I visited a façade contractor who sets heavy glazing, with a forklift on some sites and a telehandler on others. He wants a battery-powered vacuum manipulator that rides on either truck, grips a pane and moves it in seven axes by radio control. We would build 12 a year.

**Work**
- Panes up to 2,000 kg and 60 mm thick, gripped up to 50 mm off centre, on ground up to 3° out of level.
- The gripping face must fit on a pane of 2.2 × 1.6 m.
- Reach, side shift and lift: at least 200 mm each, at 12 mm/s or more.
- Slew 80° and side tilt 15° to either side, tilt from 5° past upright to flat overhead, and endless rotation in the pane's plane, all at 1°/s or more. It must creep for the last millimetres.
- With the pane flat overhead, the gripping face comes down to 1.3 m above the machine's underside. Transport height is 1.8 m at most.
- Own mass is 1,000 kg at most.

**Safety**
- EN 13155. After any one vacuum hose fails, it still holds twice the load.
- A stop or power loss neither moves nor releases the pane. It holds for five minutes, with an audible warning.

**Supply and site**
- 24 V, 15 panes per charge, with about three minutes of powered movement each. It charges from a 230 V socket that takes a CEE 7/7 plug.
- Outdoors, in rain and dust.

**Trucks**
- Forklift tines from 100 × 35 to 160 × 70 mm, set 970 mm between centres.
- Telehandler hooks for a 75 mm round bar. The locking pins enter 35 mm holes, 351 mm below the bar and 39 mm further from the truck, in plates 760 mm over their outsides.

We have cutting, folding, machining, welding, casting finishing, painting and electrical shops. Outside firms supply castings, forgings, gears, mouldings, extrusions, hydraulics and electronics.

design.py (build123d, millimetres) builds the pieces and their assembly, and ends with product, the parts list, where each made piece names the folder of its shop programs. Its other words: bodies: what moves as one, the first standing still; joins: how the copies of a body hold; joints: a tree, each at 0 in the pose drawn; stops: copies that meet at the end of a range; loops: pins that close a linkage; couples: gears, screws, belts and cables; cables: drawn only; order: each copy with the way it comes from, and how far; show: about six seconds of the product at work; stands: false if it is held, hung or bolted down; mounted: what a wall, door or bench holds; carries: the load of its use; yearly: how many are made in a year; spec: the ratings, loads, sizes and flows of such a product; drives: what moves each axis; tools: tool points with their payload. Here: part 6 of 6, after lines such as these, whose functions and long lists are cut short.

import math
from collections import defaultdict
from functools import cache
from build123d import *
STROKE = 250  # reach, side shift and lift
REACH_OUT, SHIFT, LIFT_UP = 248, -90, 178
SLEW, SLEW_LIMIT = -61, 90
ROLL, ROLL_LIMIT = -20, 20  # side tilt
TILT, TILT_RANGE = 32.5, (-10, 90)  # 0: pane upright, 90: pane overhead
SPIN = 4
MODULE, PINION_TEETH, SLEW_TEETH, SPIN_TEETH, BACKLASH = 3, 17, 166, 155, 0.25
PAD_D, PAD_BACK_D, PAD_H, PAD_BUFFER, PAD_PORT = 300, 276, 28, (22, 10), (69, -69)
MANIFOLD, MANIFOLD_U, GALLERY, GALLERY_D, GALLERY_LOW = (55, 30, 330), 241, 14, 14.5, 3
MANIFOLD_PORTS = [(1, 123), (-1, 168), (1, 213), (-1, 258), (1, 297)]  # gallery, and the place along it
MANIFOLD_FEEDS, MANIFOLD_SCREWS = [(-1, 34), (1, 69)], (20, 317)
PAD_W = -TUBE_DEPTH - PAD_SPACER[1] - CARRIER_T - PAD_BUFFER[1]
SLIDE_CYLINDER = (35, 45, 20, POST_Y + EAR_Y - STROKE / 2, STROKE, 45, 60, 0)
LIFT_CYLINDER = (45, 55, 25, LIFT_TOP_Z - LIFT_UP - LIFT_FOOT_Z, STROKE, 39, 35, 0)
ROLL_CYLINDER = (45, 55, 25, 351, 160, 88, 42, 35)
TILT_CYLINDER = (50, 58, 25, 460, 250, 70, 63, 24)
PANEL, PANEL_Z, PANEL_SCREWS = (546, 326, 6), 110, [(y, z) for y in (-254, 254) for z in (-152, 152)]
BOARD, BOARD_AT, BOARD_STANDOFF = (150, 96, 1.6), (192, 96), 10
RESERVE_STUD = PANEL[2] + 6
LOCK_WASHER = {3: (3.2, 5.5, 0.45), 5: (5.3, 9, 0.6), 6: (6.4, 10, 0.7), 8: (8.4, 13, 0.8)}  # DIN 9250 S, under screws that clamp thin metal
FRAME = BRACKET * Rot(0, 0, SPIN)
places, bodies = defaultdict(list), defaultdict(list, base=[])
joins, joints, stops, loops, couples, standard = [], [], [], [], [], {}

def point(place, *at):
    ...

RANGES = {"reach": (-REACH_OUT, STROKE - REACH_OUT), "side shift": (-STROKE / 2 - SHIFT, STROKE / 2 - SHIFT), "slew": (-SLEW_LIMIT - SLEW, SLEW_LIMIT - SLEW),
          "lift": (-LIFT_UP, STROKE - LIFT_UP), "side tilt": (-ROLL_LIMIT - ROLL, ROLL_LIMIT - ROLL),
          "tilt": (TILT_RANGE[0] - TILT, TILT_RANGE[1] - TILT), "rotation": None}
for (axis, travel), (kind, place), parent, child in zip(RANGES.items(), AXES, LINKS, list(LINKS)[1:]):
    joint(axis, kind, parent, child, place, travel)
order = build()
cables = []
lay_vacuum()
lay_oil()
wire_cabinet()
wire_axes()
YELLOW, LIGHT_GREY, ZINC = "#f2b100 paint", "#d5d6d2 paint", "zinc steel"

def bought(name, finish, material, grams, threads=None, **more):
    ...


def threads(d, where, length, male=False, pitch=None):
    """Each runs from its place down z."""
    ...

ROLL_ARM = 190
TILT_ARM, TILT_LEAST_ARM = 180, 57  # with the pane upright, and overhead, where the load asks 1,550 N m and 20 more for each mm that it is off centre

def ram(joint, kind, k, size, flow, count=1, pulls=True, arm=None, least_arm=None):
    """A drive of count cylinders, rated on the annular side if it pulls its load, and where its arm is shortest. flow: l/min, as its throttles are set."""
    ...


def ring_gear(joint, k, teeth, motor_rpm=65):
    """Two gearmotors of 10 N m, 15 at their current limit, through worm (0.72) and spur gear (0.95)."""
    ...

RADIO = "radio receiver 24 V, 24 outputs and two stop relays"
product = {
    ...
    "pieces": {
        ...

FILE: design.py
        "Motor controller": bought("reversing DC motor controller 24 V 25 A with ramp, current limit and limit-switch inputs", "aluminium", "aluminium", 320),
        "Reserve tank": bought("vacuum reserve tank 0.7 l on M8 stud", "aluminium", "aluminium", 340, threads(8, [Pos()], RESERVE_STUD, True)),
        "Board spacer": bought("hexagon spacer M3 x 10, male and female", "brass", "brass", 2,
                               threads(3, [Pos()], PANEL[2], True) + threads(3, [Pos(0, 0, BOARD_STANDOFF)], 7)),
        "Receiver case": bought(RADIO, "black plastic", "PA6", 2200),
        "Receiver lid": bought(RADIO, "#c4c6c6 plastic", "PA6", 450),
        "Receiver lamp": bought(RADIO, "#c01818 plastic", "PC", 20),
        **{f"Nut M{d}": {"bought": f"ISO4032 M{d}"} for d in (3, 5, 8, 12)},
        **{f"Thin nut M{d}": {"bought": f"ISO4035 M{d}"} for d in (8, 16)},
        "Earth stud": {"bought": "STUD M5x12"},
        "Earth lug": bought("ring terminal M5, 2.5 mm2", "steel", "copper", 1),
        "Toothed washer": bought("toothed lock washer DIN 6798 A, M5", ZINC, "spring steel", 0.3),
        **{f"Lock washer M{d}": bought(f"ribbed lock washer DIN 9250 S, M{d}", ZINC, "spring steel", grams) for d, grams in zip(LOCK_WASHER, (0.06, 0.2, 0.3, 0.5))},
        "Rod M8x240": {"bought": "ROD M8x240"},
        **{piece: {"bought": name} for piece, name in standard.items()},  # grade 8.8, 10.9 on rollers and rings; each is set with thread locker
    },
    "bodies": dict(bodies),
    "joins": joins,  # welds are MAG fillets, their beads not drawn
    "joints": joints,
    "stops": stops,
    "loops": loops,
    "couples": couples,
    # Slew, lift, tilt and rotation each have two drives side by side; "by" names the first of them
    "drives": [ram("reach", "Slide", 1, SLIDE_CYLINDER, 1.2), ram("side shift", "Slide", 2, SLIDE_CYLINDER, 1.2), ring_gear("slew", 1, SLEW_TEETH),
               ram("lift", "Lift", 1, LIFT_CYLINDER, 3, 2, False), ram("side tilt", "Roll", 1, ROLL_CYLINDER, 0.6, arm=ROLL_ARM),
               ram("tilt", "Tilt", 1, TILT_CYLINDER, 2.2, 2, False, TILT_ARM, TILT_LEAST_ARM), ring_gear("rotation", 3, SPIN_TEETH)],
    "tools": [{"on": "Bridge-1", "at": point(FRAME, 0, 0, PAD_W - PAD_H), "payload_kg": 2000}],
    # Supply: two batteries of 12 V 75 Ah in series feed the fuse box; the charger (230 V, orange lead) gives them 8 A through a 15 A fuse.
    #   The lead's earth goes to the terminal strip, and from there to a stud in the cabinet's wall and to one in its door.
    # Drive rail, 24 V 75 A: 100 A fuse, then the main contactor, which the receiver's two stop relays drop (the stop button is on the transmitter):
    #   power pack, 50 A, 65 A on its relief valve: two single cores of 16 mm2, 9 mm; its start relay is switched by the receiver, below
    #   two slewing gear motors, 6 A each, limited to 9 A: 20 A fuse, motor controller 1, 8 mm cable of 2 x 2.5 mm2 to the junction boxes
    #   two rotation gear motors, the same: 20 A fuse, motor controller 2, 8 mm cable through column and beam
    #   the gear motors' cables are screened, and each ends on the suppressor on its motor
    # Control rail, 24 V 10 A: 15 A fuse, main switch, control terminals, in 7 mm cable of 2 x 1.5 mm2; each thinner lead leaves by a 2 A fuse terminal.
    # This rail is ahead of the contactor, so that a stop never drops the pane:
    #   vacuum board: two pumps of 2.9 A, each on its own 5 A fuse and relay; lamps, buzzer and beacons on a 2 A fuse; a 9 V cell, switched by the
    #     main switch's second pole, sounds the buzzer if the 24 V fail. A pump runs while a tank is short of -90 kPa. A red lamp lights while its pads
    #     are short of -85 kPa, and the alarm sounds if that circuit is on suction. A broken lead starts the pump or the alarm.
    #   receiver, plug 1, by the terminals and the 12 mm multicore to the terminal box: ten valve coils of 0.8 A, the inlet's proportional coil,
    #     and the pump's start relay, which closes with any hydraulic command; its lead goes on through the conduit to the pack
    #   receiver, plug 2, by the terminals: contactor coil, both motor controllers, four circuit valves of 0.2 A
    #   two slewing limit switches: through the same multicore to motor controller 1
    # The transmitter's levers meter the oil from a creep of 1 mm/s up to the speeds of the drives.
    # The gear motors' own worms, the check valves and the valves on the barrels hold every axis without power. No axis has an encoder: the operator steers by eye.
    "cables": cables,
    "order": order,
    "show": [
        {"move": {"side tilt": -ROLL, "tilt": -TILT, "slew": -SLEW, "side shift": -SHIFT, "lift": STROKE - LIFT_UP, "rotation": -SPIN}, "seconds": 1.6},
        {"move": {"rotation": 90 - SPIN, "reach": -REACH_OUT / 2}, "seconds": 1.4},
        {"move": {"tilt": TILT_RANGE[1] - TILT, "rotation": -SPIN, "side shift": STROKE / 2 - SHIFT, "reach": -REACH_OUT}, "seconds": 1.6},
        {"move": dict.fromkeys(RANGES, 0), "seconds": 1.6},
    ],
    "carries": [{"on": [copy for copy in bodies["frame"] if copy.startswith("Suction pad")], "newtons": 19620}],
    "stands": False,
    "mounted": ["Fork pocket-1", "Fork pocket-2"],  # on the tines of the forklift
    "spec": {"grams": 1000000, "volts": 24,
             # one gallery of a manifold, from under a pad's coupling to under its feed
             "flows": [{"of": "air", "bar": 0.9, "bore": 6, "in": point(places["Manifold"][0], GALLERY, -GALLERY_LOW, MANIFOLD_PORTS[-1][1]),
                        "out": point(places["Manifold"][0], GALLERY, -GALLERY_LOW, MANIFOLD_FEEDS[-1][1])}]},
}
